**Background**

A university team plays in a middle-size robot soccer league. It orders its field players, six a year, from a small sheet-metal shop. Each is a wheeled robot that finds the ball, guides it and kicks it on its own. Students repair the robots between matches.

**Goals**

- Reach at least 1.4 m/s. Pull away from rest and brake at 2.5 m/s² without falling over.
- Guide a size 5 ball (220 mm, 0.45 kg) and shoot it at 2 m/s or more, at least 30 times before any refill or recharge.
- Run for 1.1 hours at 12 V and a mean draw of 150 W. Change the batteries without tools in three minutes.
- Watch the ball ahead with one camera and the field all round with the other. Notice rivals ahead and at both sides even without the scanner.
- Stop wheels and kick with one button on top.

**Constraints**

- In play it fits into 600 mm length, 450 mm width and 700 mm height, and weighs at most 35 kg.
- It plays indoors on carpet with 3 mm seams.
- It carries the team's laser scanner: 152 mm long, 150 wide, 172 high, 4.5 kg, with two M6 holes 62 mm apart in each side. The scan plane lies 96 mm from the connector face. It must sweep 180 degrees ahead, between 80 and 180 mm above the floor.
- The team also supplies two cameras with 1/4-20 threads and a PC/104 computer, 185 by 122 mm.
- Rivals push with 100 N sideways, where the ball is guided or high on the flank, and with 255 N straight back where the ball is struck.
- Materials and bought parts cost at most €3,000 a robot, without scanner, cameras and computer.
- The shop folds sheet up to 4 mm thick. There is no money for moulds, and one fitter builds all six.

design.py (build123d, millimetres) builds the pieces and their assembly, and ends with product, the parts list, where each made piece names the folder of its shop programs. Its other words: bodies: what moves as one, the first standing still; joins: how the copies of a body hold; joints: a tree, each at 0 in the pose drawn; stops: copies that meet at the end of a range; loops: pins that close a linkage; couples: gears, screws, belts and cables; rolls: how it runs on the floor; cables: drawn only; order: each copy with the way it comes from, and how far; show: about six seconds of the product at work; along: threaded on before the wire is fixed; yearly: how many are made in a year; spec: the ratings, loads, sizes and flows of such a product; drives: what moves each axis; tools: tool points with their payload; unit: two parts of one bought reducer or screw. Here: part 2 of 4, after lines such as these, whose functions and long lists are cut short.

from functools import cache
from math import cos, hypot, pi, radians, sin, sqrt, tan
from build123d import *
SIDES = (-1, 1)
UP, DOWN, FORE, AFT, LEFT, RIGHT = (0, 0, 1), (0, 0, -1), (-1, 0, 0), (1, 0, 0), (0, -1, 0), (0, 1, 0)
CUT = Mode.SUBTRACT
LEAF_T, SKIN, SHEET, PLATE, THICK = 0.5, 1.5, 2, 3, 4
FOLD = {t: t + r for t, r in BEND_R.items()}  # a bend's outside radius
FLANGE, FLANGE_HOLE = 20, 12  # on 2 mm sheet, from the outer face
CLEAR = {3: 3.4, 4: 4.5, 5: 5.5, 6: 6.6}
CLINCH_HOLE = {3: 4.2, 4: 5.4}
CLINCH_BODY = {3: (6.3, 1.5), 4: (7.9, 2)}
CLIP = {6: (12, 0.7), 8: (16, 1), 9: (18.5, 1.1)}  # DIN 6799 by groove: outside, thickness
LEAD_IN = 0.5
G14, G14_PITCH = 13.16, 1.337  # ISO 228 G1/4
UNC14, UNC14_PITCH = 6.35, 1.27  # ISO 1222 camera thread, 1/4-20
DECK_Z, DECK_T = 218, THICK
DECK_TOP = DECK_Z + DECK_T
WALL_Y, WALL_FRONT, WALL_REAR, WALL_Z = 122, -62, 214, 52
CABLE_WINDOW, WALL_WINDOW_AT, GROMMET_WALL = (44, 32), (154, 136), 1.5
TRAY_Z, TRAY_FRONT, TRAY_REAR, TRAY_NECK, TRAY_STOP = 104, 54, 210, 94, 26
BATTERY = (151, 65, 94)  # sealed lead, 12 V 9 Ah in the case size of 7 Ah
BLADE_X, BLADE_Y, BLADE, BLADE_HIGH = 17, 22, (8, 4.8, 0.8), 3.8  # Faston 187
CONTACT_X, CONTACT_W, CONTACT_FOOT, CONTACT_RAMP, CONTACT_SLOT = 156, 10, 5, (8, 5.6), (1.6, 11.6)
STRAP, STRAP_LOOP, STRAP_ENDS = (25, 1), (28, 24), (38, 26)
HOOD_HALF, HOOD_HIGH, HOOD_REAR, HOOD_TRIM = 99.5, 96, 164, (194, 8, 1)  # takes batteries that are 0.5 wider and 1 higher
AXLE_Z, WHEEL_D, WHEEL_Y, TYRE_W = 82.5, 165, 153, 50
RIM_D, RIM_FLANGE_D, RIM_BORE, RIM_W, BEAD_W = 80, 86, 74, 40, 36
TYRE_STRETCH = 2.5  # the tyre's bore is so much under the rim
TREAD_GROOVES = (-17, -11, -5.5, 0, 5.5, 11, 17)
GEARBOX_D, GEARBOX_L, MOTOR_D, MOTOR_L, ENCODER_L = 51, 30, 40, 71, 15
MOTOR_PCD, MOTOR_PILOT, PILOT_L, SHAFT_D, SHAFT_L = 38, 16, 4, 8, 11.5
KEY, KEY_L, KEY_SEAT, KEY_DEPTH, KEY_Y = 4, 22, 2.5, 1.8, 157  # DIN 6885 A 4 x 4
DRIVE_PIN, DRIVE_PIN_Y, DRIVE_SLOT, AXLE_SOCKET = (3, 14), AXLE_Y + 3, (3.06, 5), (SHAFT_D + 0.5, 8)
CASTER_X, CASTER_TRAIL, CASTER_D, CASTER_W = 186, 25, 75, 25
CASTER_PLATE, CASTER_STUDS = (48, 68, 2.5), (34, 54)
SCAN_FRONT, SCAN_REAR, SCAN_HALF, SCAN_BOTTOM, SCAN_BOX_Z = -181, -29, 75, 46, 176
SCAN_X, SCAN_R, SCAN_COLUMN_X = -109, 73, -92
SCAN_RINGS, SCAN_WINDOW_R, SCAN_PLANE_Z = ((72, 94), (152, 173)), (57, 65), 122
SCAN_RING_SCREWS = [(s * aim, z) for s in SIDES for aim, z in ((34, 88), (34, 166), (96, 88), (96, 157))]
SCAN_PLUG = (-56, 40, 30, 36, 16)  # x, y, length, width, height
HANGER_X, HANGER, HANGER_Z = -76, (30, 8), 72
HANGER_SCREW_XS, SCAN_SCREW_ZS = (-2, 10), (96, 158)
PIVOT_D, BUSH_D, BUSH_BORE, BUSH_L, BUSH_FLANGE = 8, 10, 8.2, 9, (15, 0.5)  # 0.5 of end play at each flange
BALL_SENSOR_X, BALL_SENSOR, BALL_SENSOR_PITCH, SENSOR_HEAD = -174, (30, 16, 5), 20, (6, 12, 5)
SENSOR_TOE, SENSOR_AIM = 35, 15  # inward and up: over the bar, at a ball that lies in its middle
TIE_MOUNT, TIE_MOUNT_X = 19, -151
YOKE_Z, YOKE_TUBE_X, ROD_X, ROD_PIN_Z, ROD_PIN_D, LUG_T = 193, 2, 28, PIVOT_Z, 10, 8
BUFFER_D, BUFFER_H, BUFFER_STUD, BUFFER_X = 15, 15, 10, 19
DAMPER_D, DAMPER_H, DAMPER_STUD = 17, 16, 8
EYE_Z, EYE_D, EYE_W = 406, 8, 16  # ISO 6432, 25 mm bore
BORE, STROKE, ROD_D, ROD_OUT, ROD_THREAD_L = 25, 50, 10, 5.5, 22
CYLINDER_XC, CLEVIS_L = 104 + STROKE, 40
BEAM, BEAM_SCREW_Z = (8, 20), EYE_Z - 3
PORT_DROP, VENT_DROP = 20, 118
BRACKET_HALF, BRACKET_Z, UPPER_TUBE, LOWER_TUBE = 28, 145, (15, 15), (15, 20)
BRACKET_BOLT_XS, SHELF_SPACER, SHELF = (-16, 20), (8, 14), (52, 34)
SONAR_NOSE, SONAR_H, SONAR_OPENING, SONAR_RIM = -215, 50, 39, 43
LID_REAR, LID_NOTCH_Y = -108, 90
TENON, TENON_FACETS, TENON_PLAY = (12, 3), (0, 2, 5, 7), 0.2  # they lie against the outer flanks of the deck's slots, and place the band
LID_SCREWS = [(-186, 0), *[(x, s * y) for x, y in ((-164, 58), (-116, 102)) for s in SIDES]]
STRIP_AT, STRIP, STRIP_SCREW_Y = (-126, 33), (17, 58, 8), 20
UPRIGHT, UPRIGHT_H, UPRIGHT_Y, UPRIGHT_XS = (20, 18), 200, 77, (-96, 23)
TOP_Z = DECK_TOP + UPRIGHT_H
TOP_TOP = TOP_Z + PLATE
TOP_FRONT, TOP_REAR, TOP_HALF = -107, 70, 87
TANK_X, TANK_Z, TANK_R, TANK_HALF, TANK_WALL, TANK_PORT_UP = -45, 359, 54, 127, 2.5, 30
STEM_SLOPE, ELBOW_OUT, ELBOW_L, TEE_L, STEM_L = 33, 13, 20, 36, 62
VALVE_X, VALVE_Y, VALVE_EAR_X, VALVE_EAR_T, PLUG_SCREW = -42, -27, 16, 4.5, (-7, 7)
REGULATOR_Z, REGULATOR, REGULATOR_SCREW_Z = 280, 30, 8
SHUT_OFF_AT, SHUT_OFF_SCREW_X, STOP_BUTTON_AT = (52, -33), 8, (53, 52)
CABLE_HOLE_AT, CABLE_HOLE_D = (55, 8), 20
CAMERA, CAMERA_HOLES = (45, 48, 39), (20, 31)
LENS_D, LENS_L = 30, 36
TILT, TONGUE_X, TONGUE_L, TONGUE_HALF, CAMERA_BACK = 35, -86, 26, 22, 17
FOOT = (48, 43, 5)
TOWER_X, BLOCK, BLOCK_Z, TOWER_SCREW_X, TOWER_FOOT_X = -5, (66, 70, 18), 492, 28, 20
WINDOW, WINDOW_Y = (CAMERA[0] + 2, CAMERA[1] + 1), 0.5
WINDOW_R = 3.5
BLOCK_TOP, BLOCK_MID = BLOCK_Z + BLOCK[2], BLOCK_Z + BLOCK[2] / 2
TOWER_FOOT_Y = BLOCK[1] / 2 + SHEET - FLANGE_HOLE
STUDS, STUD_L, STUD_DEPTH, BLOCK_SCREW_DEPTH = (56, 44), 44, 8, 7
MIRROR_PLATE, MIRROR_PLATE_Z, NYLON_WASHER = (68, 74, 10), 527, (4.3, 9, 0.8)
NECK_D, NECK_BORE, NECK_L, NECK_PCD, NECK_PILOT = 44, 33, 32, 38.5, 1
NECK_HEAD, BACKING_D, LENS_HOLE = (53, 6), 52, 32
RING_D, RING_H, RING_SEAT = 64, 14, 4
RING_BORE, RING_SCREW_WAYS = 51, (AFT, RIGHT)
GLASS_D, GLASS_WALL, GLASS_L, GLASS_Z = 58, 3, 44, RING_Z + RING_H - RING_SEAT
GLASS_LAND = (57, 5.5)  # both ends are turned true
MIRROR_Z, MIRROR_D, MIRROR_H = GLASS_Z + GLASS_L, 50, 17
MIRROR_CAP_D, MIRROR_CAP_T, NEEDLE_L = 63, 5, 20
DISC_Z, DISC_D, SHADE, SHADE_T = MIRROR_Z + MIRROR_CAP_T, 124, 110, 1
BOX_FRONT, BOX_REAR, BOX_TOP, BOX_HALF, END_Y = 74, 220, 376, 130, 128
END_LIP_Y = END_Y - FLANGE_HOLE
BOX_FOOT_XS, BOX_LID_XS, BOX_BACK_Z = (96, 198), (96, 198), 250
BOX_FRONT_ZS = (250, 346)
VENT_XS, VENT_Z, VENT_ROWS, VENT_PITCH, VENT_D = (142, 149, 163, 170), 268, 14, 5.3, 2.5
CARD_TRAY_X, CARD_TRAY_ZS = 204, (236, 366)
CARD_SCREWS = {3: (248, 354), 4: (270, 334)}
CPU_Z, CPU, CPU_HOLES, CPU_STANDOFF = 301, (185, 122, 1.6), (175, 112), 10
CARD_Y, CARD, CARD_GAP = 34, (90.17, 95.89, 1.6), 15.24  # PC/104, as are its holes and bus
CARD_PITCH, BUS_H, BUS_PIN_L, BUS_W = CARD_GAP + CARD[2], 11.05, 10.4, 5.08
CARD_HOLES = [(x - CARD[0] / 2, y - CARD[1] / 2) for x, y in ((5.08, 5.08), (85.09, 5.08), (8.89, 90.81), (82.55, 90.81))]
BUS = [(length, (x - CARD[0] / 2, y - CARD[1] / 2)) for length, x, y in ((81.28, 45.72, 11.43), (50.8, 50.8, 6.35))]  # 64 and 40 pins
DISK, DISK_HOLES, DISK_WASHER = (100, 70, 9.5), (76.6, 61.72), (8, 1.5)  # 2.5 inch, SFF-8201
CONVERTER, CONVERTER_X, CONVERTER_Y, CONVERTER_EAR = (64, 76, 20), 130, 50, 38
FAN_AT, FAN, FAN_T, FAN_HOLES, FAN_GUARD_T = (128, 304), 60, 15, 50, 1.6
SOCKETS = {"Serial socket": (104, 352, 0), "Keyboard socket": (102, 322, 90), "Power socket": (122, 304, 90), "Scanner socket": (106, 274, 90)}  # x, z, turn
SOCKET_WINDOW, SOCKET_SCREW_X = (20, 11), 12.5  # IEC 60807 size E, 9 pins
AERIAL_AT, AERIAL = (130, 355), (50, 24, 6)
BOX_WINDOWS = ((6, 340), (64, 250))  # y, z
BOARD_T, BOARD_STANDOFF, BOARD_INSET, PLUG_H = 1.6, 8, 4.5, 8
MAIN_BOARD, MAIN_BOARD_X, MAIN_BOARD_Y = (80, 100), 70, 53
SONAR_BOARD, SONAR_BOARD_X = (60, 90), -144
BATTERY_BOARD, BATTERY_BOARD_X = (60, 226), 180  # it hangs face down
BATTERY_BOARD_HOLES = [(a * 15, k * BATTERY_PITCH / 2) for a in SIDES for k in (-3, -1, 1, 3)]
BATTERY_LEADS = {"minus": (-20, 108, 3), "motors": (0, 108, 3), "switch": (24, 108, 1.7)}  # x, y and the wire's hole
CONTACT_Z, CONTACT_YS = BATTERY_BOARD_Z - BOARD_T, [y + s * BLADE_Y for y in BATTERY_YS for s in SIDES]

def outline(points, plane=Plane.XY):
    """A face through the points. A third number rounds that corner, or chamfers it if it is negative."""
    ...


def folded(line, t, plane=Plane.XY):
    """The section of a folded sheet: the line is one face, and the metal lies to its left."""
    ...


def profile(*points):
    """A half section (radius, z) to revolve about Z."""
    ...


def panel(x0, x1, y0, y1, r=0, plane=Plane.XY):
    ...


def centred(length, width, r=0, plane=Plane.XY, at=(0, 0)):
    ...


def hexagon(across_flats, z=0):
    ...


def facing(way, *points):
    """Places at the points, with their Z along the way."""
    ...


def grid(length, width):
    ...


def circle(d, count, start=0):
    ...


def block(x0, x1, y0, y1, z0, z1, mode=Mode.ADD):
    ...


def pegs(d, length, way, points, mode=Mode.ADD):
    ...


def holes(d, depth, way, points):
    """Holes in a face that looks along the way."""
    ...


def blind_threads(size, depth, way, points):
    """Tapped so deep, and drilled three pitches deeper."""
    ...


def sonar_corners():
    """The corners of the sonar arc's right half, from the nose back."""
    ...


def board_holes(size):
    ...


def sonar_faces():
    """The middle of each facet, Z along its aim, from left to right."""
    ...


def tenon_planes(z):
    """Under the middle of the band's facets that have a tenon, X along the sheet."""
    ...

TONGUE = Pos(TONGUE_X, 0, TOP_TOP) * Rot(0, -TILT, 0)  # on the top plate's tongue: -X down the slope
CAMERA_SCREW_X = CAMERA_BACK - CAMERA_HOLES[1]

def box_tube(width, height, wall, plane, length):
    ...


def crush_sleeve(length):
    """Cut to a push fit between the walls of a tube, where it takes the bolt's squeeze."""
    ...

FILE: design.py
def bracket_tube(size):
    with BuildPart() as tube:
        box_tube(*size, SKIN, Plane.YZ.offset(-BRACKET_HALF), 2 * BRACKET_HALF - 1)
        holes(CLEAR[4], size[1], UP, [(x, 0) for x in BRACKET_BOLT_XS])
    return tube.part


@cache
def make_upper_bracket_tube():
    return bracket_tube(UPPER_TUBE)


@cache
def make_lower_bracket_tube():
    return bracket_tube(LOWER_TUBE)


@cache
def make_upper_sleeve():
    return crush_sleeve(UPPER_TUBE[1] - 2 * SKIN)


@cache
def make_lower_sleeve():
    return crush_sleeve(LOWER_TUBE[1] - 2 * SKIN)


@cache
def make_shelf_spacer():
    d, length = SHELF_SPACER
    with BuildPart() as spacer:
        revolve(profile((2, 0), (d / 2, 0, -0.3), (d / 2, length, -0.3), (2, length)), Axis.Z)
    return spacer.part


@cache
def make_shelf():
    """The small plate over the left finger bracket. Its screws lie on Y = 0."""
    with BuildPart() as shelf:
        extrude(panel(-BRACKET_HALF, SHELF[0] - BRACKET_HALF + 2, -6, SHELF[1] - 6, 2), PLATE, dir=UP)
        holes(CLEAR[4], PLATE, DOWN, [(x, 0) for x in BRACKET_BOLT_XS])
    return shelf.part


# ---------------------------------------------------------------- sonar arc

@cache
def make_sonar_band():
    right = sonar_corners()
    with BuildPart() as band:
        extrude(folded(right[:0:-1] + [(x, -y) for x, y in right], SKIN), SONAR_H, dir=UP)
        extrude([centred(TENON[0], SKIN, 0, plane) for plane in tenon_planes(0)], TENON[1], dir=DOWN)
        with Locations(*[Pos(0, 0, -DECK_TOP) * face for face in sonar_faces()]):
            Hole(SONAR_OPENING / 2, 2 * SKIN)
    return band.part


@cache
def make_sonar_lid():
    """It holds the band down, and comes off alone to reach the plugs."""
    *arc, (ear_x, ear_y) = sonar_corners()
    right = [(x, y, FOLD[SKIN]) for x, y in arc] + [(ear_x, ear_y), (ear_x, LID_NOTCH_Y, 2), (LID_REAR, LID_NOTCH_Y, 2)]
    with BuildPart() as lid:
        extrude(outline(right + [(x, -y, *r) for x, y, *r in right[:0:-1]]), SKIN, dir=UP)
        holes(CLEAR[3], SKIN, DOWN, LID_SCREWS)
        holes(CLINCH_HOLE[3], SKIN, DOWN, [(STRIP_AT[0], STRIP_AT[1] + a * STRIP_SCREW_Y) for a in SIDES])
    return lid.part


# ---------------------------------------------------------------- upper frame

@cache
def upright_blank():
    with BuildPart() as upright:
        extrude(centred(*UPRIGHT), UPRIGHT_H, dir=UP)
        blind_threads(4, 10, DOWN, [(0, 0, 0)])
        blind_threads(4, 10, UP, [(0, 0, UPRIGHT_H)])
    return upright.part


@cache
def make_front_upright():
    with BuildPart() as upright:
        add(upright_blank())
        holes(2 * TANK_R + 1, UPRIGHT[1], RIGHT, [(TANK_X - UPRIGHT_XS[0], 0, TANK_Z - DECK_TOP)])
    return upright.part


@cache
def make_rear_upright():
    with BuildPart() as upright:
        add(upright_blank())
        holes(CLEAR[6], UPRIGHT[0], AFT, [(0, 0, TANK_Z - DECK_TOP)])
        holes(CLEAR[5], UPRIGHT[0], AFT, [(0, 0, BEAM_SCREW_Z - DECK_TOP)])
        holes(CLEAR[4], UPRIGHT[0], AFT, [(0, 0, REGULATOR_Z + a * REGULATOR_SCREW_Z - DECK_TOP) for a in SIDES])
    return upright.part


@cache
def make_top_plate():
    """Its tongue is folded down to aim the front camera. Z is 0 on the underside."""
    root, slot = TONGUE_X + 9, TONGUE_HALF + 4
    tip = (TONGUE_X - TONGUE_L * cos(radians(TILT)), PLATE - TONGUE_L * sin(radians(TILT)))
    with BuildPart() as plate:
        extrude(panel(TOP_FRONT, TOP_REAR, -TOP_HALF, TOP_HALF, 2), PLATE, dir=UP)
        extrude(outline([(TOP_FRONT, -slot), (root, -slot, 1.5), (root, slot, 1.5), (TOP_FRONT, slot)]), PLATE, dir=UP, mode=CUT)
        extrude(folded([(root, PLATE), (TONGUE_X, PLATE), tip], PLATE, Plane.XZ), TONGUE_HALF, both=True)
        with Locations(Pos(0, 0, -TOP_Z) * TONGUE * Pos(CAMERA_SCREW_X, 0, 0)):
            Hole(CLEAR[6] / 2, PLATE)
        holes(CLEAR[4], PLATE, DOWN, [(x, s * UPRIGHT_Y) for x in UPRIGHT_XS for s in SIDES])
        holes(CLINCH_HOLE[4], PLATE, DOWN, [(TOWER_X + x, y) for x, y in grid(2 * TOWER_FOOT_X, 2 * TOWER_FOOT_Y)])
        holes(CLEAR[3], PLATE, DOWN, [(SHUT_OFF_AT[0] + a * SHUT_OFF_SCREW_X, SHUT_OFF_AT[1]) for a in SIDES])
        holes(CABLE_HOLE_D, PLATE, DOWN, [CABLE_HOLE_AT])
        holes(16.2, PLATE, DOWN, [STOP_BUTTON_AT])  # IEC 60947 16 mm mounting hole
    return plate.part


@cache
def make_camera_foot():
    wide, long, thick = FOOT
    with BuildPart() as foot:
        extrude(panel(CAMERA_BACK + 2 - long, CAMERA_BACK + 2, -wide / 2, wide / 2, 1), thick, dir=UP)
        holes(CLEAR[6], thick, DOWN, [(CAMERA_SCREW_X, 0)])
    return foot.part


@cache
def make_tower_plate():
    """Y is 0 on the outer face, Z on the top plate."""
    with BuildPart() as plate:
        extrude(folded([(1 - FLANGE, 0), (0, 0), (0, BLOCK_TOP - TOP_TOP)], SHEET, Plane.YZ), BLOCK[0] / 2, both=True)
        holes(CLEAR[4], SHEET, DOWN, [(a * TOWER_FOOT_X, -FLANGE_HOLE) for a in SIDES])
        holes(CLEAR[4], SHEET, RIGHT, [(a * TOWER_SCREW_X, 0, BLOCK_MID - TOP_TOP) for a in SIDES])
        holes(CLEAR[6], SHEET, RIGHT, [(0, 0, BLOCK_MID - TOP_TOP)])
    return plate.part


@cache
def make_camera_block():
    long, wide, high = BLOCK
    with BuildPart() as frame:
        extrude(centred(long, wide), high, dir=UP)
        extrude(centred(*WINDOW, WINDOW_R, at=(0, WINDOW_Y)), high, dir=UP, mode=CUT)
        blind_threads(4, STUD_DEPTH, UP, [(x, y, high) for x, y in grid(*STUDS)])
        for s in SIDES:
            blind_threads(4, BLOCK_SCREW_DEPTH, (0, s, 0), [(a * TOWER_SCREW_X, s * wide / 2, high / 2) for a in SIDES])
        holes(CLEAR[6], wide / 2, LEFT, [(0, -wide / 2, high / 2)])
    return frame.part


# ---------------------------------------------------------------- mirror unit

@cache
def make_mirror_plate():
    """The neck's screws pass through open notches, and pinch it between two metal rings."""
    thick = MIRROR_PLATE[2]
    with BuildPart() as plate:
        extrude(centred(*MIRROR_PLATE[:2], 2), thick, dir=UP)
        holes(NECK_D + 0.1, NECK_PILOT, UP, [(0, 0, thick)])
        holes(LENS_HOLE, thick, DOWN, [(0, 0)])
        holes(CLEAR[4], thick, DOWN, grid(*STUDS))
        with BuildSketch():
            with PolarLocations(NECK_PCD / 4, 3):
                SlotCenterToCenter(NECK_PCD / 2, CLEAR[3])
        extrude(amount=thick, mode=CUT)
    return plate.part


@cache
def make_backing_ring():
    with BuildPart() as ring:
        pegs(BACKING_D, SHEET, UP, [(0, 0)])
        holes(LENS_HOLE - 0.5, SHEET, DOWN, [(0, 0)])
        holes(CLEAR[3], SHEET, DOWN, circle(NECK_PCD, 3))
    return ring.part


@cache
def make_mirror_neck():
    r, head, chin = NECK_D / 2 - 0.05, NECK_HEAD[0] / 2 - 0.03, NECK_L - NECK_HEAD[1]
    with BuildPart() as neck:
        revolve(profile((NECK_BORE / 2, 0), (r, 0, -0.3), (r, chin), (head, chin, -0.3), (head, NECK_L, -LEAD_IN), (NECK_BORE / 2, NECK_L, -LEAD_IN)), Axis.Z)
        blind_threads(3, 10, DOWN, circle(NECK_PCD, 3))
    return neck.part


@cache
def make_mirror_collar():
    """Two set screws lock it on the neck; lifted off, it is open wide enough to wipe the mirror and the tube."""
    r, mid, seat, (neck_d, neck_h) = RING_D / 2, RING_H / 2, GLASS_LAND[0] / 2 + 0.05, NECK_HEAD
    with BuildPart() as collar:
        revolve(profile((RING_BORE / 2, neck_h), (neck_d / 2, neck_h), (neck_d / 2, 0, -LEAD_IN), (r, 0, -LEAD_IN), (r, mid - 1), (r - 1.5, mid - 1), (r - 1.5, mid + 1), (r, mid + 1),
                        (r, RING_H, -1), (seat, RING_H, -LEAD_IN), (seat, RING_H - RING_SEAT), (RING_BORE / 2, RING_H - RING_SEAT)), Axis.Z)
        for way in RING_SCREW_WAYS:
            pegs(3, r, way, [(0, 0, neck_h / 2)], CUT)
    return collar.part


@cache
def make_clear_tube():
    r, land, land_l = GLASS_D / 2, GLASS_LAND[0] / 2, GLASS_LAND[1]
    with BuildPart() as tube:
        revolve(profile((r - GLASS_WALL, 0), (land, 0, -0.3), (land, land_l), (r, land_l), (r, GLASS_L - land_l), (land, GLASS_L - land_l), (land, GLASS_L, -0.3), (r - GLASS_WALL, GLASS_L)), Axis.Z)
    return tube.part


@cache
def make_mirror_cap():
    """Z is 0 on the mirror's back."""
    r, seat, t = MIRROR_CAP_D / 2, GLASS_LAND[0] / 2 + 0.05, MIRROR_CAP_T
    with BuildPart() as cap:
        revolve(profile((5, 0, -0.3), (seat, 0), (seat, -t, -LEAD_IN), (r, -t, -LEAD_IN), (r, t, -LEAD_IN), (5, t)), Axis.Z)
    return cap.part


@cache
def make_mirror():
    """A convex mirror with a spigot that is bonded in the cap."""
    r, land, rim = MIRROR_D / 2, 2.5, 3
    with BuildPart() as dome:
        with BuildSketch(Plane.XZ):
            with BuildLine():
                Polyline((land, -MIRROR_H), (0, -MIRROR_H), (0, 4.5), (4.5, 4.5), (4.97, 4), (4.97, 0), (r, 0), (r, -rim))
                RadiusArc((r, -rim), (land, -MIRROR_H), 30)
            make_face()
        revolve(axis=Axis.Z)
        blind_threads(4, 9, UP, [(0, 0, 4.5)])
        holes(3, 5, DOWN, [(0, 0, -MIRROR_H)])
    return dome.part


@cache
def make_needle():
    with BuildPart() as needle:
        revolve(profile((0, -NEEDLE_L), (0.8, -NEEDLE_L), (2.5, -1), (2.5, 0), (1.47, 0), (1.47, 4, -0.3), (0, 4)), Axis.Z)
    return needle.part


@cache
def make_shade_disc():
    with BuildPart() as disc:
        pegs(DISC_D, SHEET, UP, [(0, 0)])
        holes(CLEAR[4], SHEET, DOWN, [(0, 0)])
    return disc.part


@cache
def make_shade():
    with BuildPart() as shade:
        extrude(centred(SHADE, SHADE, 2), SHADE_T, dir=UP)
        holes(CLEAR[4], SHADE_T, DOWN, [(0, 0)])
    return shade.part


# ---------------------------------------------------------------- computer box; z is 0 on the deck

@cache
def make_box_cover():
    """Top and back. No cable passes through it, so it lifts off alone."""
    high = BOX_TOP - DECK_TOP
    with BuildPart() as cover:
        extrude(folded([(BOX_REAR, 0), (BOX_REAR, high), (BOX_FRONT, high)], SHEET, Plane.XZ), BOX_HALF, both=True)
        holes(CLEAR[4], SHEET, UP, [(x, s * END_LIP_Y, high) for x in BOX_LID_XS for s in SIDES])
        holes(CLEAR[4], SHEET, AFT, [(BOX_REAR, s * END_LIP_Y, BOX_BACK_Z - DECK_TOP) for s in SIDES])
    return cover.part


@cache
def make_box_front():
    with BuildPart() as front:
        extrude(panel(-BOX_HALF, BOX_HALF, 0, BOX_TOP - DECK_TOP - SHEET - 0.5, 2, Plane.YZ), SHEET, dir=AFT)
        extrude([centred(*CABLE_WINDOW, 6, Plane.YZ, (y, z - DECK_TOP)) for y, z in BOX_WINDOWS], SHEET, dir=AFT, mode=CUT)
        holes(CLEAR[4], SHEET, FORE, [(0, s * END_LIP_Y, z - DECK_TOP) for s in SIDES for z in BOX_FRONT_ZS])
    return front.part


@cache
def box_end_blank():
    """A pan with its outer face on Y = 0 and its flanges toward +Y."""
    front, rear, high, fold = BOX_FRONT + SHEET, BOX_REAR - SHEET, BOX_TOP - DECK_TOP - SHEET, FOLD[SHEET] + 0.5
    with BuildPart() as end:
        extrude(folded([(FLANGE, high), (0, high), (0, 0), (FLANGE, 0)], SHEET, Plane.YZ.offset(front + fold)), rear - front - 2 * fold, dir=AFT)
        extrude(folded([(front, FLANGE), (front, 0), (rear, 0), (rear, FLANGE)], SHEET, Plane.XY.offset(fold)), high - 2 * fold, dir=UP)
        holes(CLINCH_HOLE[4], SHEET, DOWN, [(x, FLANGE_HOLE) for x in BOX_FOOT_XS])
        holes(CLINCH_HOLE[4], SHEET, UP, [(x, FLANGE_HOLE, high) for x in BOX_LID_XS])
        holes(CLINCH_HOLE[4], SHEET, AFT, [(rear, FLANGE_HOLE, BOX_BACK_Z - DECK_TOP)])
        holes(CLINCH_HOLE[4], SHEET, FORE, [(front, FLANGE_HOLE, z - DECK_TOP) for z in BOX_FRONT_ZS])
        for size, zs in CARD_SCREWS.items():
            holes(CLEAR[size], SHEET, LEFT, [(CARD_TRAY_X - FLANGE_HOLE, 0, z - DECK_TOP) for z in zs])
    return end.part


def socket_place(name):
    x, z, turn = SOCKETS[name]
    return facing(LEFT, (x, -END_Y, z))[0] * Rot(0, 0, turn)


@cache
def make_left_box_end():
    places = [Pos(0, END_Y, -DECK_TOP) * socket_place(name) for name in SOCKETS]
    with BuildPart() as end:
        add(box_end_blank())
        holes(VENT_D, SHEET, LEFT, [(x, 0, VENT_Z - DECK_TOP + k * VENT_PITCH) for x in VENT_XS for k in range(VENT_ROWS)])
        extrude([centred(*SOCKET_WINDOW, 1, Plane(place)) for place in places], SHEET, dir=RIGHT, mode=CUT)
        extrude([centred(2 * SOCKET_SCREW_X + CLEAR[3], CLEAR[3], CLEAR[3] / 2, Plane(place)) for place in places], SHEET, dir=RIGHT, mode=CUT)
    return end.part


@cache
def make_right_box_end():
    x, z = FAN_AT[0], FAN_AT[1] - DECK_TOP
    with BuildPart() as end:
        add(box_end_blank())
        mirror(about=Plane.XZ, mode=Mode.REPLACE)
        slots = [centred(2 * sqrt((FAN / 2 - 3) ** 2 - (7 * k) ** 2) // 1, 4, 2, Plane.XZ, (x, z + 7 * k)) for k in range(-3, 4)]
        extrude(slots, SHEET, dir=LEFT, mode=CUT)
        holes(CLEAR[4], SHEET, RIGHT, [(x + u, 0, z + v) for u, v in grid(FAN_HOLES, FAN_HOLES)])
        holes(10, SHEET, RIGHT, [(AERIAL_AT[0], 0, AERIAL_AT[1] - DECK_TOP)])
    return end.part


@cache
def make_card_tray():
    """The origin is on its back, behind the middle of the computer."""
    half, (low, high) = END_Y - SHEET, (z - CPU_Z for z in CARD_TRAY_ZS)
    with BuildPart() as tray:
        extrude(folded([(-FLANGE, -half), (0, -half), (0, half), (-FLANGE, half)], SHEET, Plane.XY.offset(low)), high - low, dir=UP)
        holes(CLINCH_HOLE[3], SHEET, AFT, [(0, y, z) for y, z in grid(*CPU_HOLES)])
        holes(CLEAR[3], SHEET, AFT, [(0, y, z) for y, z in grid(*DISK_HOLES)])
        for size, zs in CARD_SCREWS.items():
            holes(CLINCH_HOLE[size], SHEET, RIGHT, [(-FLANGE_HOLE, s * (half - SHEET / 2), z - CPU_Z) for s in SIDES for z in zs])
    return tray.part


@cache
def make_disk_washer():
    with BuildPart() as washer:
        pegs(*DISK_WASHER, UP, [(0, 0)])
        holes(CLEAR[3], DISK_WASHER[1], DOWN, [(0, 0)])
    return washer.part


# ---------------------------------------------------------------- circuit boards, bare

def bare_board(size):
    with BuildPart() as board:
        extrude(centred(*size), BOARD_T, dir=UP)
        holes(3.2, BOARD_T, DOWN, board_holes(size))
    return board.part


@cache
def make_power_board():
    return bare_board(MAIN_BOARD)


@cache
def make_controller_board():
    return bare_board(MAIN_BOARD)


@cache
def make_sonar_board():
    return bare_board(SONAR_BOARD)


@cache
def make_battery_board():
    with BuildPart() as board:
        extrude(centred(*BATTERY_BOARD), BOARD_T, dir=UP)
        extrude([centred(*CONTACT_SLOT, CONTACT_SLOT[0] / 2, at=(CONTACT_X - BATTERY_BOARD_X, y)) for y in CONTACT_YS], BOARD_T, dir=UP, mode=CUT)
        holes(3.2, BOARD_T, DOWN, BATTERY_BOARD_HOLES)
        for x, y, d in BATTERY_LEADS.values():
            holes(d, BOARD_T, DOWN, [(x, y)])
    return board.part


# ---------------------------------------------------------------- standard parts

BUTTON_HEAD = {3: (5.7, 1.65, 2), 4: (7.6, 2.2, 2.5), 5: (9.5, 2.75, 3), 6: (10.5, 3.3, 4), UNC14: (11.1, 3.4, 4)}  # across, high, key
CAP_HEAD = {3: (5.5, 3, 2.5), 4: (7, 4, 3), 5: (8.5, 5, 4), 6: (10, 6, 5)}
NUT = {3: (5.5, 2.4), 4: (7, 3.2), 5: (8, 4.7), 8: (13, 4), 10: (16, 5), 12: (14, 2), 16: (19, 4)}  # across flats, high


@cache
def make_button_screw(d, length):
    across, high, key = BUTTON_HEAD[d]
    with BuildPart() as screw:
        revolve(profile((0, -length), (d / 2, -length, -d / 9), (d / 2, 0), (across / 2, 0), (across / 2, 0.2 * high), (0.4 * across, 0.66 * high), (0.65 * key, high), (0, high)), Axis.Z)
        extrude(hexagon(key, high), 0.6 * high, dir=DOWN, mode=CUT)
    return screw.part


@cache
def make_cap_screw(d, length):
    across, high, key = CAP_HEAD[d]
    with BuildPart() as screw:
        revolve(profile((0, -length), (d / 2, -length, -d / 9), (d / 2, 0), (across / 2, 0), (across / 2, high, -d / 10), (0, high)), Axis.Z)
        extrude(hexagon(key, high), 0.55 * high, dir=DOWN, mode=CUT)
    return screw.part


@cache
def make_sunk_screw(d, length):
    with BuildPart() as screw:
        revolve(profile((0, -length), (d / 2, -length, -d / 10), (d / 2, -0.62 * d), (1.12 * d, 0), (0, 0)), Axis.Z)
        extrude(hexagon(BUTTON_HEAD[d][2]), 0.4 * d, dir=DOWN, mode=CUT)
    return screw.part


@cache
def make_set_screw(d, length):
    with BuildPart() as screw:
        revolve(profile((0, -length), (d / 2, -length, -d / 9), (d / 2, 0), (0, 0)), Axis.Z)
        extrude(hexagon(d / 2), d / 2, dir=DOWN, mode=CUT)
    return screw.part


@cache
def make_thumb_screw(d, length):
    with BuildPart() as screw:
        revolve(profile((0, -length), (d / 2, -length, -d / 9), (d / 2, 0), (2 * d, 0, -0.4), (2 * d, 3.5, -0.4), (0, 3.5)), Axis.Z)
    return screw.part


@cache
def make_shoulder_screw():
    """ISO 7379, 8 x 30, with an M6 end 11 long."""
    with BuildPart() as screw:
        revolve(profile((0, -41), (3, -41, -0.6), (3, -30), (PIVOT_D / 2 - 0.015, -30, -0.3), (PIVOT_D / 2 - 0.015, 0), (6.5, 0), (6.5, 5.5, -0.6), (0, 5.5)), Axis.Z)
        extrude(hexagon(4, 5.5), 3.3, dir=DOWN, mode=CUT)
    return screw.part


@cache
def make_threaded_rod(d, length):
    with BuildPart() as rod:
        revolve(profile((0, -length), (d / 2, -length, -d / 9), (d / 2, 0, -d / 9), (0, 0)), Axis.Z)
    return rod.part


@cache
def make_stud(d, length):
    with BuildPart() as stud:
        revolve(profile((0, 0), (d / 2, 0), (d / 2, length, -d / 9), (0, length)), Axis.Z)
    return stud.part


@cache
def make_nut(d, nylon=0):
    flats, high = NUT[d]
    with BuildPart() as nut:
        extrude(hexagon(flats), high, dir=UP)
        if nylon:
            revolve(profile((0, high), (0.47 * flats, high), (0.4 * flats, high + nylon), (0, high + nylon)), Axis.Z)
        holes(d, high + nylon, DOWN, [(0, 0)])
    return nut.part


@cache
def make_clinch_nut(d):
    (across, high), shank = CLINCH_BODY[d], CLINCH_HOLE[d] / 2
    with BuildPart() as nut:
        revolve(profile((d / 2, -0.9), (shank, -0.9), (shank, 0), (across / 2, 0), (across / 2, high), (d / 2, high)), Axis.Z)
    return nut.part


@cache
def make_ring(bore, outside, high):
    with BuildPart() as ring:
        revolve(profile((bore / 2, 0), (outside / 2, 0), (outside / 2, high), (bore / 2, high)), Axis.Z)
    return ring.part


@cache
def make_inner_ring(bearing):
    bore, outside, wide = bearing
    return make_ring(bore, round(bore + 0.32 * (outside - bore), 1), wide)


@cache
def make_outer_ring(bearing):
    """With its shields, which stand back from the faces."""
    bore, outside, wide = bearing
    inside, land = (bore + 0.32 * (outside - bore)) / 2 + 0.05, (outside - 0.3 * (outside - bore)) / 2
    with BuildPart() as ring:
        revolve(profile((inside, 0.3), (land, 0.3), (land, 0), (outside / 2, 0, -0.3), (outside / 2, wide, -0.3), (land, wide), (land, wide - 0.3), (inside, wide - 0.3)), Axis.Z)
    return ring.part


@cache
def make_clip(groove_d):
    """DIN 6799, open toward +X."""
    outside, thick = CLIP[groove_d]
    with BuildPart() as clip:
        add(make_ring(groove_d, outside, thick))
        block(0, outside, -0.42 * groove_d, 0.42 * groove_d, 0, thick, CUT)
    return clip.part


@cache
def make_key():
    with BuildPart() as key:
        extrude(centred(KEY, KEY_L, KEY / 2, Plane.YZ), KEY, dir=AFT)
    return key.part


@cache
def make_spring_pin(d, length):
    """Coiled, as its hole squeezes it."""
    with BuildPart() as pin:
        revolve(profile((0.3 * d, 0), (d / 2, 0, -d / 10), (d / 2, length, -d / 10), (0.3 * d, length)), Axis.Z)
    return pin.part


@cache
def make_card_spacer():
    """Z is 0 on its shoulder."""
    with BuildPart() as spacer:
        extrude(hexagon(4.75), CARD_GAP, dir=UP)
        revolve(profile((0, -6), (1.5, -6, -0.3), (1.5, 0), (0, 0)), Axis.Z)
        holes(3, 8, UP, [(0, 0, CARD_GAP)])
    return spacer.part


@cache
def make_lid_spacer():
    with BuildPart() as spacer:
        extrude(hexagon(5.5), SONAR_H, dir=UP)
        holes(3, 8, DOWN, [(0, 0, 0)])
        holes(3, 8, UP, [(0, 0, SONAR_H)])
    return spacer.part


@cache
def make_buffer():
    with BuildPart() as buffer:
        revolve(profile((0, -BUFFER_STUD), (2, -BUFFER_STUD, -0.4), (2, 0), (BUFFER_D / 2, 0), (BUFFER_D / 2, BUFFER_H, 1), (0, BUFFER_H)), Axis.Z)
    return buffer.part


@cache
def make_damper():
    """A barrel of elastomer that takes 6 J in 7 of travel."""
    r, neck = DAMPER_D / 2, DAMPER_D / 2 - 2.5
    with BuildPart() as damper:
        revolve(profile((0, -DAMPER_STUD), (2, -DAMPER_STUD, -0.4), (2, 0), (neck, 0), (r + 0.5, DAMPER_H / 2, 8), (neck, DAMPER_H), (4, DAMPER_H), (4, 4), (0, 4)), Axis.Z)
        extrude(hexagon(3, 4), 2.5, dir=DOWN, mode=CUT)
    return damper.part


@cache
def make_edge_trim():
    """On the hood's edge, against the blades of a battery that is pushed in the wrong way round. The origin is on the edge's lower corner."""
    length, reach, wall = HOOD_TRIM
    with BuildPart() as trim:
        extrude(panel(-reach, wall, -wall, SHEET + wall, 0.8, Plane.XZ), length / 2, both=True)
        block(-reach, 0, -length / 2, length / 2, 0, SHEET, CUT)
    return trim.part


@cache
def make_grommet(length, width, r, sheet):
    """For an opening of this size. Z is 0 on the sheet's near face."""
    wall = GROMMET_WALL
    with BuildPart() as grommet:
        extrude(centred(length, width, r), sheet, dir=DOWN)
        for z in (0, -sheet - wall):
            extrude(centred(length + 2 * wall, width + 2 * wall, r + wall, Plane.XY.offset(z)), wall, dir=UP)
        extrude(centred(length - 2 * wall, width - 2 * wall, r - wall, Plane.XY.offset(wall)), sheet + 2 * wall, dir=DOWN, mode=CUT)
    return grommet.part


# ---------------------------------------------------------------- bought units of the drive

@cache
def make_tyre():
    """Solid rubber, with grooves all round."""
    r, half = WHEEL_D / 2, TYRE_W / 2
    seat, shoulder = ((d - TYRE_STRETCH) / 2 for d in (RIM_D, RIM_FLANGE_D))
    with BuildPart() as tyre:
        with BuildSketch(Plane.XZ) as section:
            with BuildLine():
                bead = Polyline((seat, 0), (seat, BEAD_W / 2), (shoulder, BEAD_W / 2), (shoulder, RIM_W / 2))
                wall = ThreePointArc(bead @ 1, (r - 23, half), (r - 5, 17))
                crown = TangentArc((r, 0), wall @ 1, tangent=RIGHT)
                Line((r, 0), (seat, 0))
            make_face()
            mirror(about=Plane.XZ)
            for z in TREAD_GROOVES:
                with Locations((r - 5 * (z / 17) ** 2, z)):
                    Rectangle(3, 1, mode=CUT)
        revolve(axis=Axis.Z)
    return tyre.part


MOTOR_END = -GEARBOX_L - MOTOR_L

@cache
def make_gearmotor_case():
    """Gear case with its lay shaft, and the motor's can with magnets and brush cap. Z is 0 on the mounting face."""
    gear, can = GEARBOX_D / 2, MOTOR_D / 2
    with BuildPart() as case:
        revolve(profile((4.02, PILOT_L), (MOTOR_PILOT / 2, PILOT_L, -0.3), (MOTOR_PILOT / 2, 0), (gear, 0, -0.5), (gear, -GEARBOX_L, -1), (can, -GEARBOX_L), (can, MOTOR_END, -1), (2.52, MOTOR_END),
                        (2.52, MOTOR_END + 4), (can - 2, MOTOR_END + 4), (can - 2, MOTOR_END + 18), (13.5, MOTOR_END + 18), (13.5, -GEARBOX_L - 8), (can - 2, -GEARBOX_L - 8), (can - 2, -GEARBOX_L - 3),
                        (2.52, -GEARBOX_L - 3), (2.52, 2 - GEARBOX_L), (gear - 1.5, 2 - GEARBOX_L), (gear - 1.5, -11), (4.02, -11)), Axis.Z)
        for d, start, length in ((3, 2 - GEARBOX_L, GEARBOX_L - 13), (19.5, -25, 4), (5, -21, 9)):
            pegs(d, length, UP, [(13.7, 0, start)])
        holes(4, 10, UP, circle(MOTOR_PCD, 4, 45))
    return case.part


@cache
def make_gearmotor_rotor():
    """Shaft, commutator, armature and pinion."""
    with BuildPart() as rotor:
        revolve(profile((0, MOTOR_END - 12), (2.5, MOTOR_END - 12), (2.5, MOTOR_END + 5), (6, MOTOR_END + 5), (6, MOTOR_END + 15), (13, MOTOR_END + 19), (13, -GEARBOX_L - 8), (8, -GEARBOX_L - 4),
                        (2.5, -GEARBOX_L - 4), (2.5, -27), (3.7, -27), (3.7, -18), (2, -18), (2, -13.5), (0, -13.5)), Axis.Z)
    return rotor.part


@cache
def make_gearmotor_output():
    with BuildPart() as output:
        revolve(profile((0, -13), (2.05, -13), (2.05, -17), (11, -17), (11, -11.2), (SHAFT_D / 2, -11.2), (SHAFT_D / 2, SHAFT_L, -LEAD_IN), (0, SHAFT_L)), Axis.Z)
        holes(DRIVE_PIN[0], SHAFT_D, AFT, [(0, 0, DRIVE_PIN_Y - WALL_Y)])
    return output.part


@cache
def make_encoder():
    with BuildPart() as housing:
        extrude(outline([(-15, -15, 14), (26, -15, 2), (26, 15, 2), (-15, 15, 14)], Plane.XY.offset(MOTOR_END)), ENCODER_L, dir=DOWN)
        pegs(26, ENCODER_L - 1.5, DOWN, [(0, 0, MOTOR_END)], CUT)
    return housing.part


@cache
def make_code_wheel():
    with BuildPart() as wheel:
        revolve(profile((2.5, MOTOR_END - 2), (5, MOTOR_END - 2), (5, MOTOR_END - 8), (12, MOTOR_END - 8), (12, MOTOR_END - 8.6), (2.5, MOTOR_END - 8.6)), Axis.Z)
    return wheel.part


@cache
def make_caster_plate():
    """With the king pin and both ball races. Z is 0 on the mounting face."""
    t = CASTER_PLATE[2]
    with BuildPart() as plate:
        extrude(centred(*CASTER_PLATE[:2], 6), t, dir=DOWN)
        revolve(profile((0, -t), (20, -t), (20, -t - 3), (5, -t - 3), (5, -15.2), (14, -15.2), (14, -18), (0, -18)), Axis.Z)
        with Locations(*[(x, y, -t - 4.5) for x, y in circle(32, 16)], *[(x, y, -13.7) for x, y in circle(21, 10)]):
            Sphere(1.7)
        holes(CLEAR[5], t, UP, grid(*CASTER_STUDS))
    return plate.part


@cache
def make_caster_fork():
    hub_z, half = CASTER_D / 2 - TRAY_Z, CASTER_W / 2 + 1
    with BuildPart() as fork:
        revolve(profile((5.05, -8.75), (20, -8.75), (20, -11.95), (5.05, -11.95)), Axis.Z)
        for s in SIDES:
            leg = [(-13, -11.95), (13, -11.95), (CASTER_TRAIL + 14, hub_z - 8, 7), (CASTER_TRAIL - 7, hub_z - 8, 7)]
            extrude(outline(leg, Plane.XZ.offset(-s * (half + 1))), 2.5, dir=(0, s, 0))
        pegs(8, CASTER_W + 12, RIGHT, [(CASTER_TRAIL, -half - 5, hub_z)])
    return fork.part


@cache
def make_caster_wheel():
    r, half = CASTER_D / 2, CASTER_W / 2
    with BuildPart() as wheel:
        revolve(profile((4.05, -half - 1.8), (9, -half - 1.8), (10, -4), (24, -4), (25, -half), (r, -half, 9), (r, half, 9), (25, half), (24, 4), (10, 4), (9, half + 1.8), (4.05, half + 1.8)), Axis.Z)
    return wheel.part


@cache
def make_battery():
    (long, wide, high), (blade_l, blade_w, blade_t) = BATTERY, BLADE
    with BuildPart() as battery:
        block(0, long, -wide / 2, wide / 2, 0, high)
        chamfer(battery.edges(), 2)
        for s in SIDES:
            extrude(centred(blade_l, blade_w, 0, Plane.XY.offset(high + BLADE_HIGH), (BLADE_X, s * BLADE_Y)), blade_t, dir=DOWN)
            extrude(centred(2, blade_w, 0, Plane.XY.offset(high), (BLADE_X + blade_l / 2 - 1, s * BLADE_Y)), BLADE_HIGH, dir=UP)
    return battery.part


@cache
def make_battery_strap():
    """A loop for a finger. One end sticks on the battery's top, where it is pulled in shear, the other on its end. The origin is on their edge."""
    (wide, t), (reach, high), (top, end) = STRAP, STRAP_LOOP, STRAP_ENDS
    inside = [(-top, 0), (reach - t, 0, 10), (reach - t, t - high, 10), (0, t - high, 2), (0, -high - end)]
    outside = [(t, -high - end), (t, -high, 1), (reach, -high, 11), (reach, t, 11), (-top, t)]
    with BuildPart() as strap:
        extrude(outline(inside + outside, Plane.XZ), wide / 2, both=True)
    return strap.part


@cache
def make_panel_switch():
    with BuildPart() as switch:
        revolve(profile((0, -14), (5.5, -14), (5.5, -8), (6, -8), (6, 0), (7.5, 0), (7.5, 1.5, -0.8), (4, 1.5), (4, 3.5, 1), (0, 3.5)), Axis.Z)
        for s in SIDES:
            block(-2.4, 2.4, s * 3 - 0.4, s * 3 + 0.4, -19, -14)
    return switch.part


@cache
def make_jack():
    with BuildPart() as jack:
        revolve(profile((0, -13), (3.25, -13), (3.25, -8), (4, -8), (4, 0), (5, 0), (5, 2, -0.5), (2.8, 2), (2.8, -6), (1, -6), (1, 0), (0, 0)), Axis.Z)
    return jack.part


# ---------------------------------------------------------------- bought sensors

def ribbed(low, high):
    """The outside of one of the scanner's finned rings."""
    step = (high - low) / 9
    return [(SCAN_R - 2 * (k % 2), low + (k + end) * step) for k in range(9) for end in (0, 1)]


def ring_screw(aim, z):
    return Pos(0, 0, z) * Rot(0, 0, aim) * facing(FORE, (1 - SCAN_R, 0, 0))[0]


@cache
def make_scanner():
    """It hangs upside down. The origin is on the floor under its mirror."""
    (low, sill), (head, high) = SCAN_RINGS
    front, rear, column = (x - SCAN_X for x in (SCAN_FRONT, SCAN_REAR, SCAN_COLUMN_X))
    with BuildPart() as scanner:
        revolve(profile((0, SCAN_BOTTOM), (SCAN_R - 4, SCAN_BOTTOM, 6), (SCAN_R - 4, low), *ribbed(low, sill), (0, sill)), Axis.Z)
        revolve(profile((0, head), *ribbed(head, high), (SCAN_R - 4, high), (SCAN_R - 4, SCAN_BOX_Z), (0, SCAN_BOX_Z)), Axis.Z)
        extrude(panel(front, rear, -SCAN_HALF, SCAN_HALF, 4, Plane.XY.offset(SCAN_BOX_Z)), DECK_Z - SCAN_BOX_Z, dir=UP)
        extrude(panel(column, rear, -SCAN_HALF, SCAN_HALF, 2, Plane.XY.offset(SCAN_BOTTOM + 4)), SCAN_BOX_Z - SCAN_BOTTOM - 4, dir=UP)
        extrude(centred(*SCAN_PLUG[2:4], 2, Plane.XY.offset(DECK_Z), (SCAN_PLUG[0] - SCAN_X, SCAN_PLUG[1])), SCAN_PLUG[4], dir=UP)
        pegs(100, head - sill, UP, [(0, 0, sill)], CUT)  # the mirror's room
        pegs(6.1, 20, DOWN, [(0, 0, sill)], CUT)
        pegs(36, 20, UP, [(0, 0, head)], CUT)
        for s in SIDES:
            holes(6, 10, (0, s, 0), [(HANGER_X - SCAN_X, s * SCAN_HALF, z) for z in SCAN_SCREW_ZS])
        with Locations(*[ring_screw(aim, z) for aim, z in SCAN_RING_SCREWS]):
            Hole(2, 9)
            Cylinder(4.2, 3, align=(Align.CENTER, Align.CENTER, Align.MIN), mode=CUT)
    return scanner.part


@cache
def make_scanner_window():
    (_, sill), (head, _), (narrow, wide) = *SCAN_RINGS, SCAN_WINDOW_R
    with BuildPart() as window:
        revolve(profile((narrow - 2, sill), (narrow, sill), (wide, head), (wide - 2, head)), Axis.Z)
        block(SCAN_COLUMN_X - SCAN_X, SCAN_R, -SCAN_R, SCAN_R, sill, head, CUT)
    return window.part


@cache
def make_scanner_mirror():
    sill = SCAN_RINGS[0][1]
    with BuildPart() as rotor:
        revolve(profile((0, sill - 19.9), (3, sill - 19.9), (3, sill + 1), (22, sill + 1), (22, SCAN_PLANE_Z + 22), (0, SCAN_PLANE_Z + 22)), Axis.Z)
        split(bisect_by=Plane((0, 0, SCAN_PLANE_Z), z_dir=(-1, 0, 1)), keep=Keep.BOTTOM)
    return rotor.part


@cache
def make_transducer():
    """Electrostatic, behind a perforated cover. Z is 0 on the rim's face."""
    r = SONAR_OPENING / 2 - 0.3
    with BuildPart() as sonar:
        revolve(profile((0, -3), (r - 1, -3), (r - 1, -6), (r + 0.5, -6), (r + 0.5, -2.5), (SONAR_RIM / 2, -2.5), (SONAR_RIM / 2, 0), (r, 0), (r, 3, -0.8), (0, 3)), Axis.Z)
        mesh = [(3.4 * (i + j % 2 / 2), 2.95 * j) for i in range(-6, 7) for j in range(-6, 7)]
        extrude([hexagon(2.1, 3).translate(p) for p in mesh if hypot(*p) < r - 2], 0.6, dir=DOWN, mode=CUT)
        for s in SIDES:
            block(-1.5, 1.5, s * (r - 0.3) - 0.3, s * (r - 0.3) + 0.3, -9, -6)
    return sonar.part


@cache
def make_camera():
    """It looks along +Z and stands on its -Y face."""
    wide, high, long = CAMERA
    with BuildPart() as camera:
        extrude(centred(wide, high, 2.5), long, dir=UP)
        holes(25.4, 4, UP, [(0, 0, long)])  # CS mount, 1 inch x 32
        holes(UNC14, 7, LEFT, [(0, -high / 2, z) for z in CAMERA_HOLES])
        pegs(10, 8, DOWN, [(0, 8, 0)])  # video and supply plug
    return camera.part


@cache
def make_lens():
    r = LENS_D / 2
    with BuildPart() as lens:
        revolve(profile((0, -3.5), (12.7, -3.5), (12.7, 0), (r - 1, 0), (r - 1, 3), (r, 3), (r, 9), (r - 0.7, 9), (r - 0.7, 11), (r, 11), (r, 16), (r - 1, 17), (r - 1, LENS_L - 7), (r + 0.5, LENS_L - 6),
                        (r + 0.5, LENS_L, -0.4), (r - 1.5, LENS_L), (7, LENS_L - 5), (0, LENS_L - 3.5)), Axis.Z)
    return lens.part


@cache
def make_ball_sensor():
    """The base, with the socket that its head is turned in."""
    long, wide, high = BALL_SENSOR
    with BuildPart() as base:
        extrude(centred(long, wide, 2), high, dir=UP)
        holes(5, 3, UP, [(0, 0, high)])
        holes(3.2, high, DOWN, [(a * BALL_SENSOR_PITCH / 2, 0) for a in SIDES])
    return base.part


@cache
def make_sensor_head():
    """Its lamp and its eye look along -X and a little up."""
    with BuildPart() as head:
        extrude(centred(*SENSOR_HEAD[:2], 1), SENSOR_HEAD[2], dir=UP)
        pegs(5, 3, DOWN, [(0, 0)])
        with Locations(*[Pos(-1, s * 3, 2.3) * Rot(0, SENSOR_AIM - 90, 0) for s in SIDES]):
            Cylinder(1.5, 3, align=(Align.CENTER, Align.CENTER, Align.MIN))
    return head.part


@cache
def make_tie_mount():
    with BuildPart() as mount:
        extrude(centred(TIE_MOUNT, TIE_MOUNT, 1.5), 1.5, dir=UP)
        block(-4, 4, -4, 4, 1.5, 4.5)
        block(-2, 2, -4, 4, 1.5, 3, CUT)
    return mount.part


@cache
def make_terminal_strip():
    wide, long, high = STRIP
    ways = [10 * k - 25 for k in range(6)]
    with BuildPart() as strip:
        block(-3.5, 3.5, -long / 2, long / 2, 0, 3)
        for y in ways:
            block(-wide / 2, wide / 2, y - 2.1, y + 2.1, 0, high)
        towers = [(a * 4.5, y, high) for y in ways for a in SIDES]
        pegs(4, 7, UP, towers)
        pegs(2.8, 5, UP, [(x, y, z + 2) for x, y, z in towers], CUT)
        holes(3.2, 3, DOWN, [(0, a * STRIP_SCREW_Y) for a in SIDES])
    return strip.part


# ---------------------------------------------------------------- bought air parts

@cache
def make_tank():
    """Its axis is Y; two bosses on its back take the screws."""
    r, half, cap = TANK_R, TANK_HALF, TANK_HALF - 14
    reach = UPRIGHT_XS[1] - UPRIGHT[0] / 2 - TANK_X
    wall = [(r, cap), (r + 1, cap), (r + 1, cap + 4), (r + 0.3, cap + 4.5), (r + 1, cap + 5), (r + 1, half, 1.5)]
    with BuildPart() as tank:
        revolve(outline([(0, -half), *[(x, -y, *c) for x, y, *c in wall[::-1]], *wall, (0, half)]), Axis.Y)
        revolve(outline([(0, 9 - half), (r - TANK_WALL, 9 - half, 4), (r - TANK_WALL, half - 9, 4), (0, half - 9)]), Axis.Y, mode=CUT)
        bosses = [(reach, s * UPRIGHT_Y) for s in SIDES]
        pegs(14, 14, FORE, bosses)
        holes(6, 11, AFT, bosses)
        holes(G14, 10, LEFT, [(0, -half, 0), (0, -half, TANK_PORT_UP)])
        holes(G14, 10, RIGHT, [(0, half, 0)])
    return tank.part


def port_thread():
    pegs(G14, 8, DOWN, [(0, 0)])
    extrude(hexagon(17), 5, dir=UP)


@cache
def make_tank_plug():
    with BuildPart() as plug:
        port_thread()
        revolve(profile((0, 5), (7, 5), (7, 9, 1.5), (0, 9)), Axis.Z)
        extrude(hexagon(6, 9), 5, dir=DOWN, mode=CUT)
    return plug.part


@cache
def make_relief_valve():
    with BuildPart() as valve:
        port_thread()
        revolve(profile((0, 5), (7, 5), (7, 20, -1), (3, 20), (3, 24, -0.5), (0, 24)), Axis.Z)
        holes(5, 4, DOWN, [(0, 0, -8)])
    return valve.part


@cache
def make_elbow():
    """A swivel elbow; its outlet points along +X."""
    with BuildPart() as elbow:
        port_thread()
        revolve(profile((0, 5), (7.5, 5), (7.5, ELBOW_OUT + 8, 3), (0, ELBOW_OUT + 8)), Axis.Z)
        pegs(13, ELBOW_L - 5, AFT, [(0, 0, ELBOW_OUT)])
        pegs(15, 5, AFT, [(ELBOW_L - 5, 0, ELBOW_OUT)])
        pegs(6, ELBOW_OUT + 11, UP, [(0, 0, -8)], CUT)
        pegs(5, ELBOW_L, AFT, [(0, 0, ELBOW_OUT)], CUT)
        holes(10, 7, AFT, [(ELBOW_L, 0, ELBOW_OUT)])
    return elbow.part


TEE_BRANCH = (20, 20)  # along the run, long


@cache
def make_tee():
    """It runs along Z, and its hose branch points along +X."""
    with BuildPart() as tee:
        revolve(profile((0, -6), (5, -6), (5, 0), (6, 0), (6, 5), (7, 5), (7, 13), (5.5, 14), (5.5, TEE_L - 9), (7, TEE_L - 8), (7, TEE_L), (0, TEE_L)), Axis.Z)
        pegs(9, TEE_BRANCH[1] - 9, AFT, [(0, 0, TEE_BRANCH[0])])
        pegs(12, 9, AFT, [(TEE_BRANCH[1] - 9, 0, TEE_BRANCH[0])])
        pegs(5, TEE_L + 6, UP, [(0, 0, -6)], CUT)
        pegs(5, TEE_BRANCH[1], AFT, [(0, 0, TEE_BRANCH[0])], CUT)
        holes(10, 7, UP, [(0, 0, TEE_L)])
    return tee.part


@cache
def make_filling_stem():
    with BuildPart() as stem:
        revolve(profile((2.5, -6), (5, -6), (5, 0), (5.5, 0), (5.5, 3), (7.5, 3, -1), (7.5, STEM_L - 5, -1), (5, STEM_L - 5), (5, STEM_L - 1), (3.9, STEM_L), (2.5, STEM_L),
                        (2.5, STEM_L - 4), (0.8, STEM_L - 4), (0.8, STEM_L - 1), (0, STEM_L - 1), (0, STEM_L - 12), (2.5, STEM_L - 12)), Axis.Z)
    return stem.part


@cache
def make_shut_off_valve():
    with BuildPart() as valve:
        extrude(centred(24, 22, 2), 22, dir=DOWN)
        pegs(12, 8, DOWN, [(a * 6.1, 0, -22) for a in SIDES])
        holes(3, 7, UP, [(a * SHUT_OFF_SCREW_X, 0) for a in SIDES])
        holes(6.1, 4, LEFT, [(0, -11, -12)])
    return valve.part


@cache
def make_shut_off_knob():
    with BuildPart() as knob:
        revolve(profile((0, -3.9), (3, -3.9), (3, 6), (6, 6), (6, 18, 2), (0, 18)), Axis.Z)
    return knob.part


@cache
def make_regulator():
    """X is 0 on its mounting face; the knob points inward and the gauge outward."""
    size, half = REGULATOR, REGULATOR / 2
    with BuildPart() as regulator:
        extrude(panel(0, size, -half, half, 2, Plane.XZ), half, both=True)
        pegs(20, 10, RIGHT, [(half, half, 0)])
        pegs(25, 20, RIGHT, [(half, half + 10, 0)])
        pegs(10, 6, LEFT, [(half, -half, 0)])
        pegs(27, 12, LEFT, [(half, -half - 6, 0)])
        pegs(12, size + 16, UP, [(half, 0, -half - 8)])
        holes(4, 7, FORE, [(0, 0, a * REGULATOR_SCREW_Z) for a in SIDES])
    return regulator.part


VALVE_H, VALVE_PORT_Y, COIL_Z, COIL_END = 36, 11, 26, -72


@cache
def make_kick_valve():
    """Body with inlet, outlet and silencer, and the coil toward -Y. Without current it vents the cylinder."""
    with BuildPart() as valve:
        block(-11, 11, -35, 35, 0, VALVE_H)
        extrude(centred(2 * VALVE_EAR_X + 10, 14, 3), VALVE_EAR_T, dir=UP)
        block(-11, 11, COIL_END, -35, COIL_Z - 13, COIL_Z + 13)
        pegs(14, 8, UP, [(0, VALVE_PORT_Y, VALVE_H)])
        pegs(14, 9, AFT, [(11, -24, 22)])
        pegs(12, 14, FORE, [(-11, 22, 22)])
        holes(CLEAR[3], VALVE_EAR_T, DOWN, [(a * VALVE_EAR_X, 0) for a in SIDES])
        holes(3, 8, LEFT, [(PLUG_SCREW[0], COIL_END, COIL_Z + PLUG_SCREW[1])])
    return valve.part


@cache
def make_valve_plug():
    with BuildPart() as plug:
        extrude(centred(21, 21, 1.5), 24, dir=UP)
        revolve(profile((0, 24), (6, 24), (6, 27), (4.5, 27), (4.5, 32, -1), (0, 32)), Axis.Z)
        holes(CLEAR[3], 24, DOWN, [PLUG_SCREW])
    return plug.part


PISTON_DROP, PISTON_L = 36, 18


@cache
def make_cylinder():
    """ISO 6432: eye, caps, barrel, M22 nose, an elbow and a breather. The origin is in the eye, and it hangs along -Z."""
    rod, front = ROD_D / 2 + 0.03, -PISTON_DROP - PISTON_L - STROKE
    with BuildPart() as cylinder:
        revolve(profile((0, -12), (16, -12, -1), (16, -28), (13.3, -30), (13.3, front - 4), (16, front - 6), (16, front - 22, -1), (11, front - 22), (11, front - 44, -1), (rod, front - 44),
                        (rod, front), (BORE / 2, front), (BORE / 2, -PISTON_DROP), (0, -PISTON_DROP)), Axis.Z)
        extrude(outline([(-10, -12), (10, -12), (10, 9, 9), (-10, 9, 9)], Plane.XZ), EYE_W / 2, both=True)
        holes(EYE_D, EYE_W, RIGHT, [(0, 0)])
        pegs(14, 20, RIGHT, [(0, 14, -PORT_DROP)])
        pegs(13, 14, DOWN, [(0, 26.5, -PORT_DROP)])
        pegs(11, 8, RIGHT, [(0, 14, -VENT_DROP)])
    return cylinder.part


@cache
def make_piston_rod():
    """With its piston and two cup seals. Z is 0 on the shoulder behind the M10 x 1.25 end."""
    top, r = CYLINDER_XC - PISTON_DROP, BORE / 2 - 0.03
    piston = [(r, top - PISTON_L), (r, top - 14), (r - 2, top - 14), (r - 2, top - 11), (r, top - 11), (r, top - 7), (r - 2, top - 7), (r - 2, top - 4), (r, top - 4), (r, top)]
    with BuildPart() as rod:
        revolve(profile((0, -ROD_THREAD_L), (ROD_D / 2, -ROD_THREAD_L, -0.8), (ROD_D / 2, top - PISTON_L), *piston, (0, top)), Axis.Z)
    return rod.part


@cache
def make_rod_clevis():
    """ISO 8140, M10 x 1.25. The origin is on its pin."""
    with BuildPart() as clevis:
        extrude(outline([(-ROD_D, -11, 9.9), (ROD_D, -11, 9.9), (ROD_D, 26), (-ROD_D, 26)], Plane.XZ), ROD_D, both=True)
        revolve(profile((0, 26), (9, 26), (9, CLEVIS_L, -0.5), (0, CLEVIS_L)), Axis.Z)
        block(-ROD_D, ROD_D, -ROD_D / 2, ROD_D / 2, -11, 18, CUT)
        holes(ROD_PIN_D, ROD_D, RIGHT, [(0, 0)])
        pegs(ROD_D, CLEVIS_L - 18, UP, [(0, 0, 18)], CUT)
    return clevis.part


@cache
def make_stop_button():
    with BuildPart() as button:
        revolve(profile((0, -30), (7.5, -30), (7.5, -12), (8, -12), (8, 0), (10, 0), (10, 4), (6, 4), (6, 10), (14.5, 11), (14.5, 19, 5), (0, 20)), Axis.Z)
        for s in SIDES:
            block(-1.4, 1.4, s * 4 - 0.3, s * 4 + 0.3, -36, -30)
    return button.part


# ---------------------------------------------------------------- bought parts of the computer

CPU_HEADERS = {"supply": (-70, -46), "serial": (-30, -46), "disk": (-60, 50)}  # y and z on the board


def bus_sockets(x, z):
    """The two PC/104 sockets on a board's face, for cards that lie about this x."""
    for length, (u, v) in BUS:
        extrude(centred(length, BUS_W, 0, Plane.XY.offset(z), (x + u, v)), BUS_H, dir=UP)
        extrude(centred(length - 1.7, BUS_W - 1.7, 0, Plane.XY.offset(z + 3), (x + u, v)), BUS_H, dir=UP, mode=CUT)


@cache
def make_computer():
    """X runs along the robot's -Y, Y up, and the parts stand toward +Z."""
    t = CPU[2]
    with BuildPart() as board:
        extrude(centred(*CPU[:2]), t, dir=UP)
        block(28, 78, -25, 25, t, t + 6)
        for k in range(8):
            block(28 + 6.8 * k, 30.4 + 6.8 * k, -25, 25, t + 6, t + 26)
        for y, z in CPU_HEADERS.values():
            block(-y - 10, 10 - y, z - 4, z + 4, t, t + 9)
        bus_sockets(-CARD_Y, t)
        pegs(5.5, CARD_GAP, UP, [(x - CARD_Y, y, t) for x, y in CARD_HOLES])
        holes(3, 8, UP, [(x - CARD_Y, y, t + CARD_GAP) for x, y in CARD_HOLES])
        holes(3.2, t, DOWN, grid(*CPU_HOLES))
    return board.part


@cache
def make_card():
    """A PC/104 card with its stack-through bus, a chip and an edge connector."""
    t = CARD[2]
    with BuildPart() as card:
        extrude(centred(*CARD[:2]), t, dir=UP)
        bus_sockets(0, t)
        extrude([centred(length - 1.9, BUS_W - 1.9, at=at) for length, at in BUS], BUS_PIN_L, dir=DOWN)
        block(-14, 14, -12, 16, t, t + 3)
        block(-10, 10, CARD[1] / 2 - 9, CARD[1] / 2, t, t + 8)
        holes(3.2, t, DOWN, CARD_HOLES)
    return card.part


@cache
def make_disk():
    with BuildPart() as disk:
        extrude(centred(*DISK[:2], 2), DISK[2], dir=UP)
        holes(3, 5, DOWN, grid(*DISK_HOLES))
    return disk.part


@cache
def make_converter():
    long, wide, high = CONVERTER
    with BuildPart() as converter:
        extrude(centred(long, wide, 3), high, dir=UP)
        extrude(centred(2 * CONVERTER_EAR + 12, 16, 4), 4, dir=UP)
        for s in SIDES:
            block(-10, 10, s * 30 - 4, s * 30 + 4, high, high + 8)
        holes(CLEAR[4], 4, DOWN, [(a * CONVERTER_EAR, 0) for a in SIDES])
    return converter.part


@cache
def make_fan():
    with BuildPart() as fan:
        extrude(centred(FAN, FAN, 4), FAN_T, dir=UP)
        holes(FAN - 3, FAN_T, DOWN, [(0, 0)])
        pegs(26, FAN_T - 2, UP, [(0, 0)])
        with PolarLocations(FAN / 3, 4, 45):
            Box(FAN / 3, 3, 2, align=(Align.CENTER, Align.CENTER, Align.MIN))
        with PolarLocations(19.5, 7), Locations(Pos(0, 0, 8) * Rot(35, 0, 0)):
            Box(15, 12, 0.8)
        holes(4.3, FAN_T, DOWN, grid(FAN_HOLES, FAN_HOLES))
    return fan.part
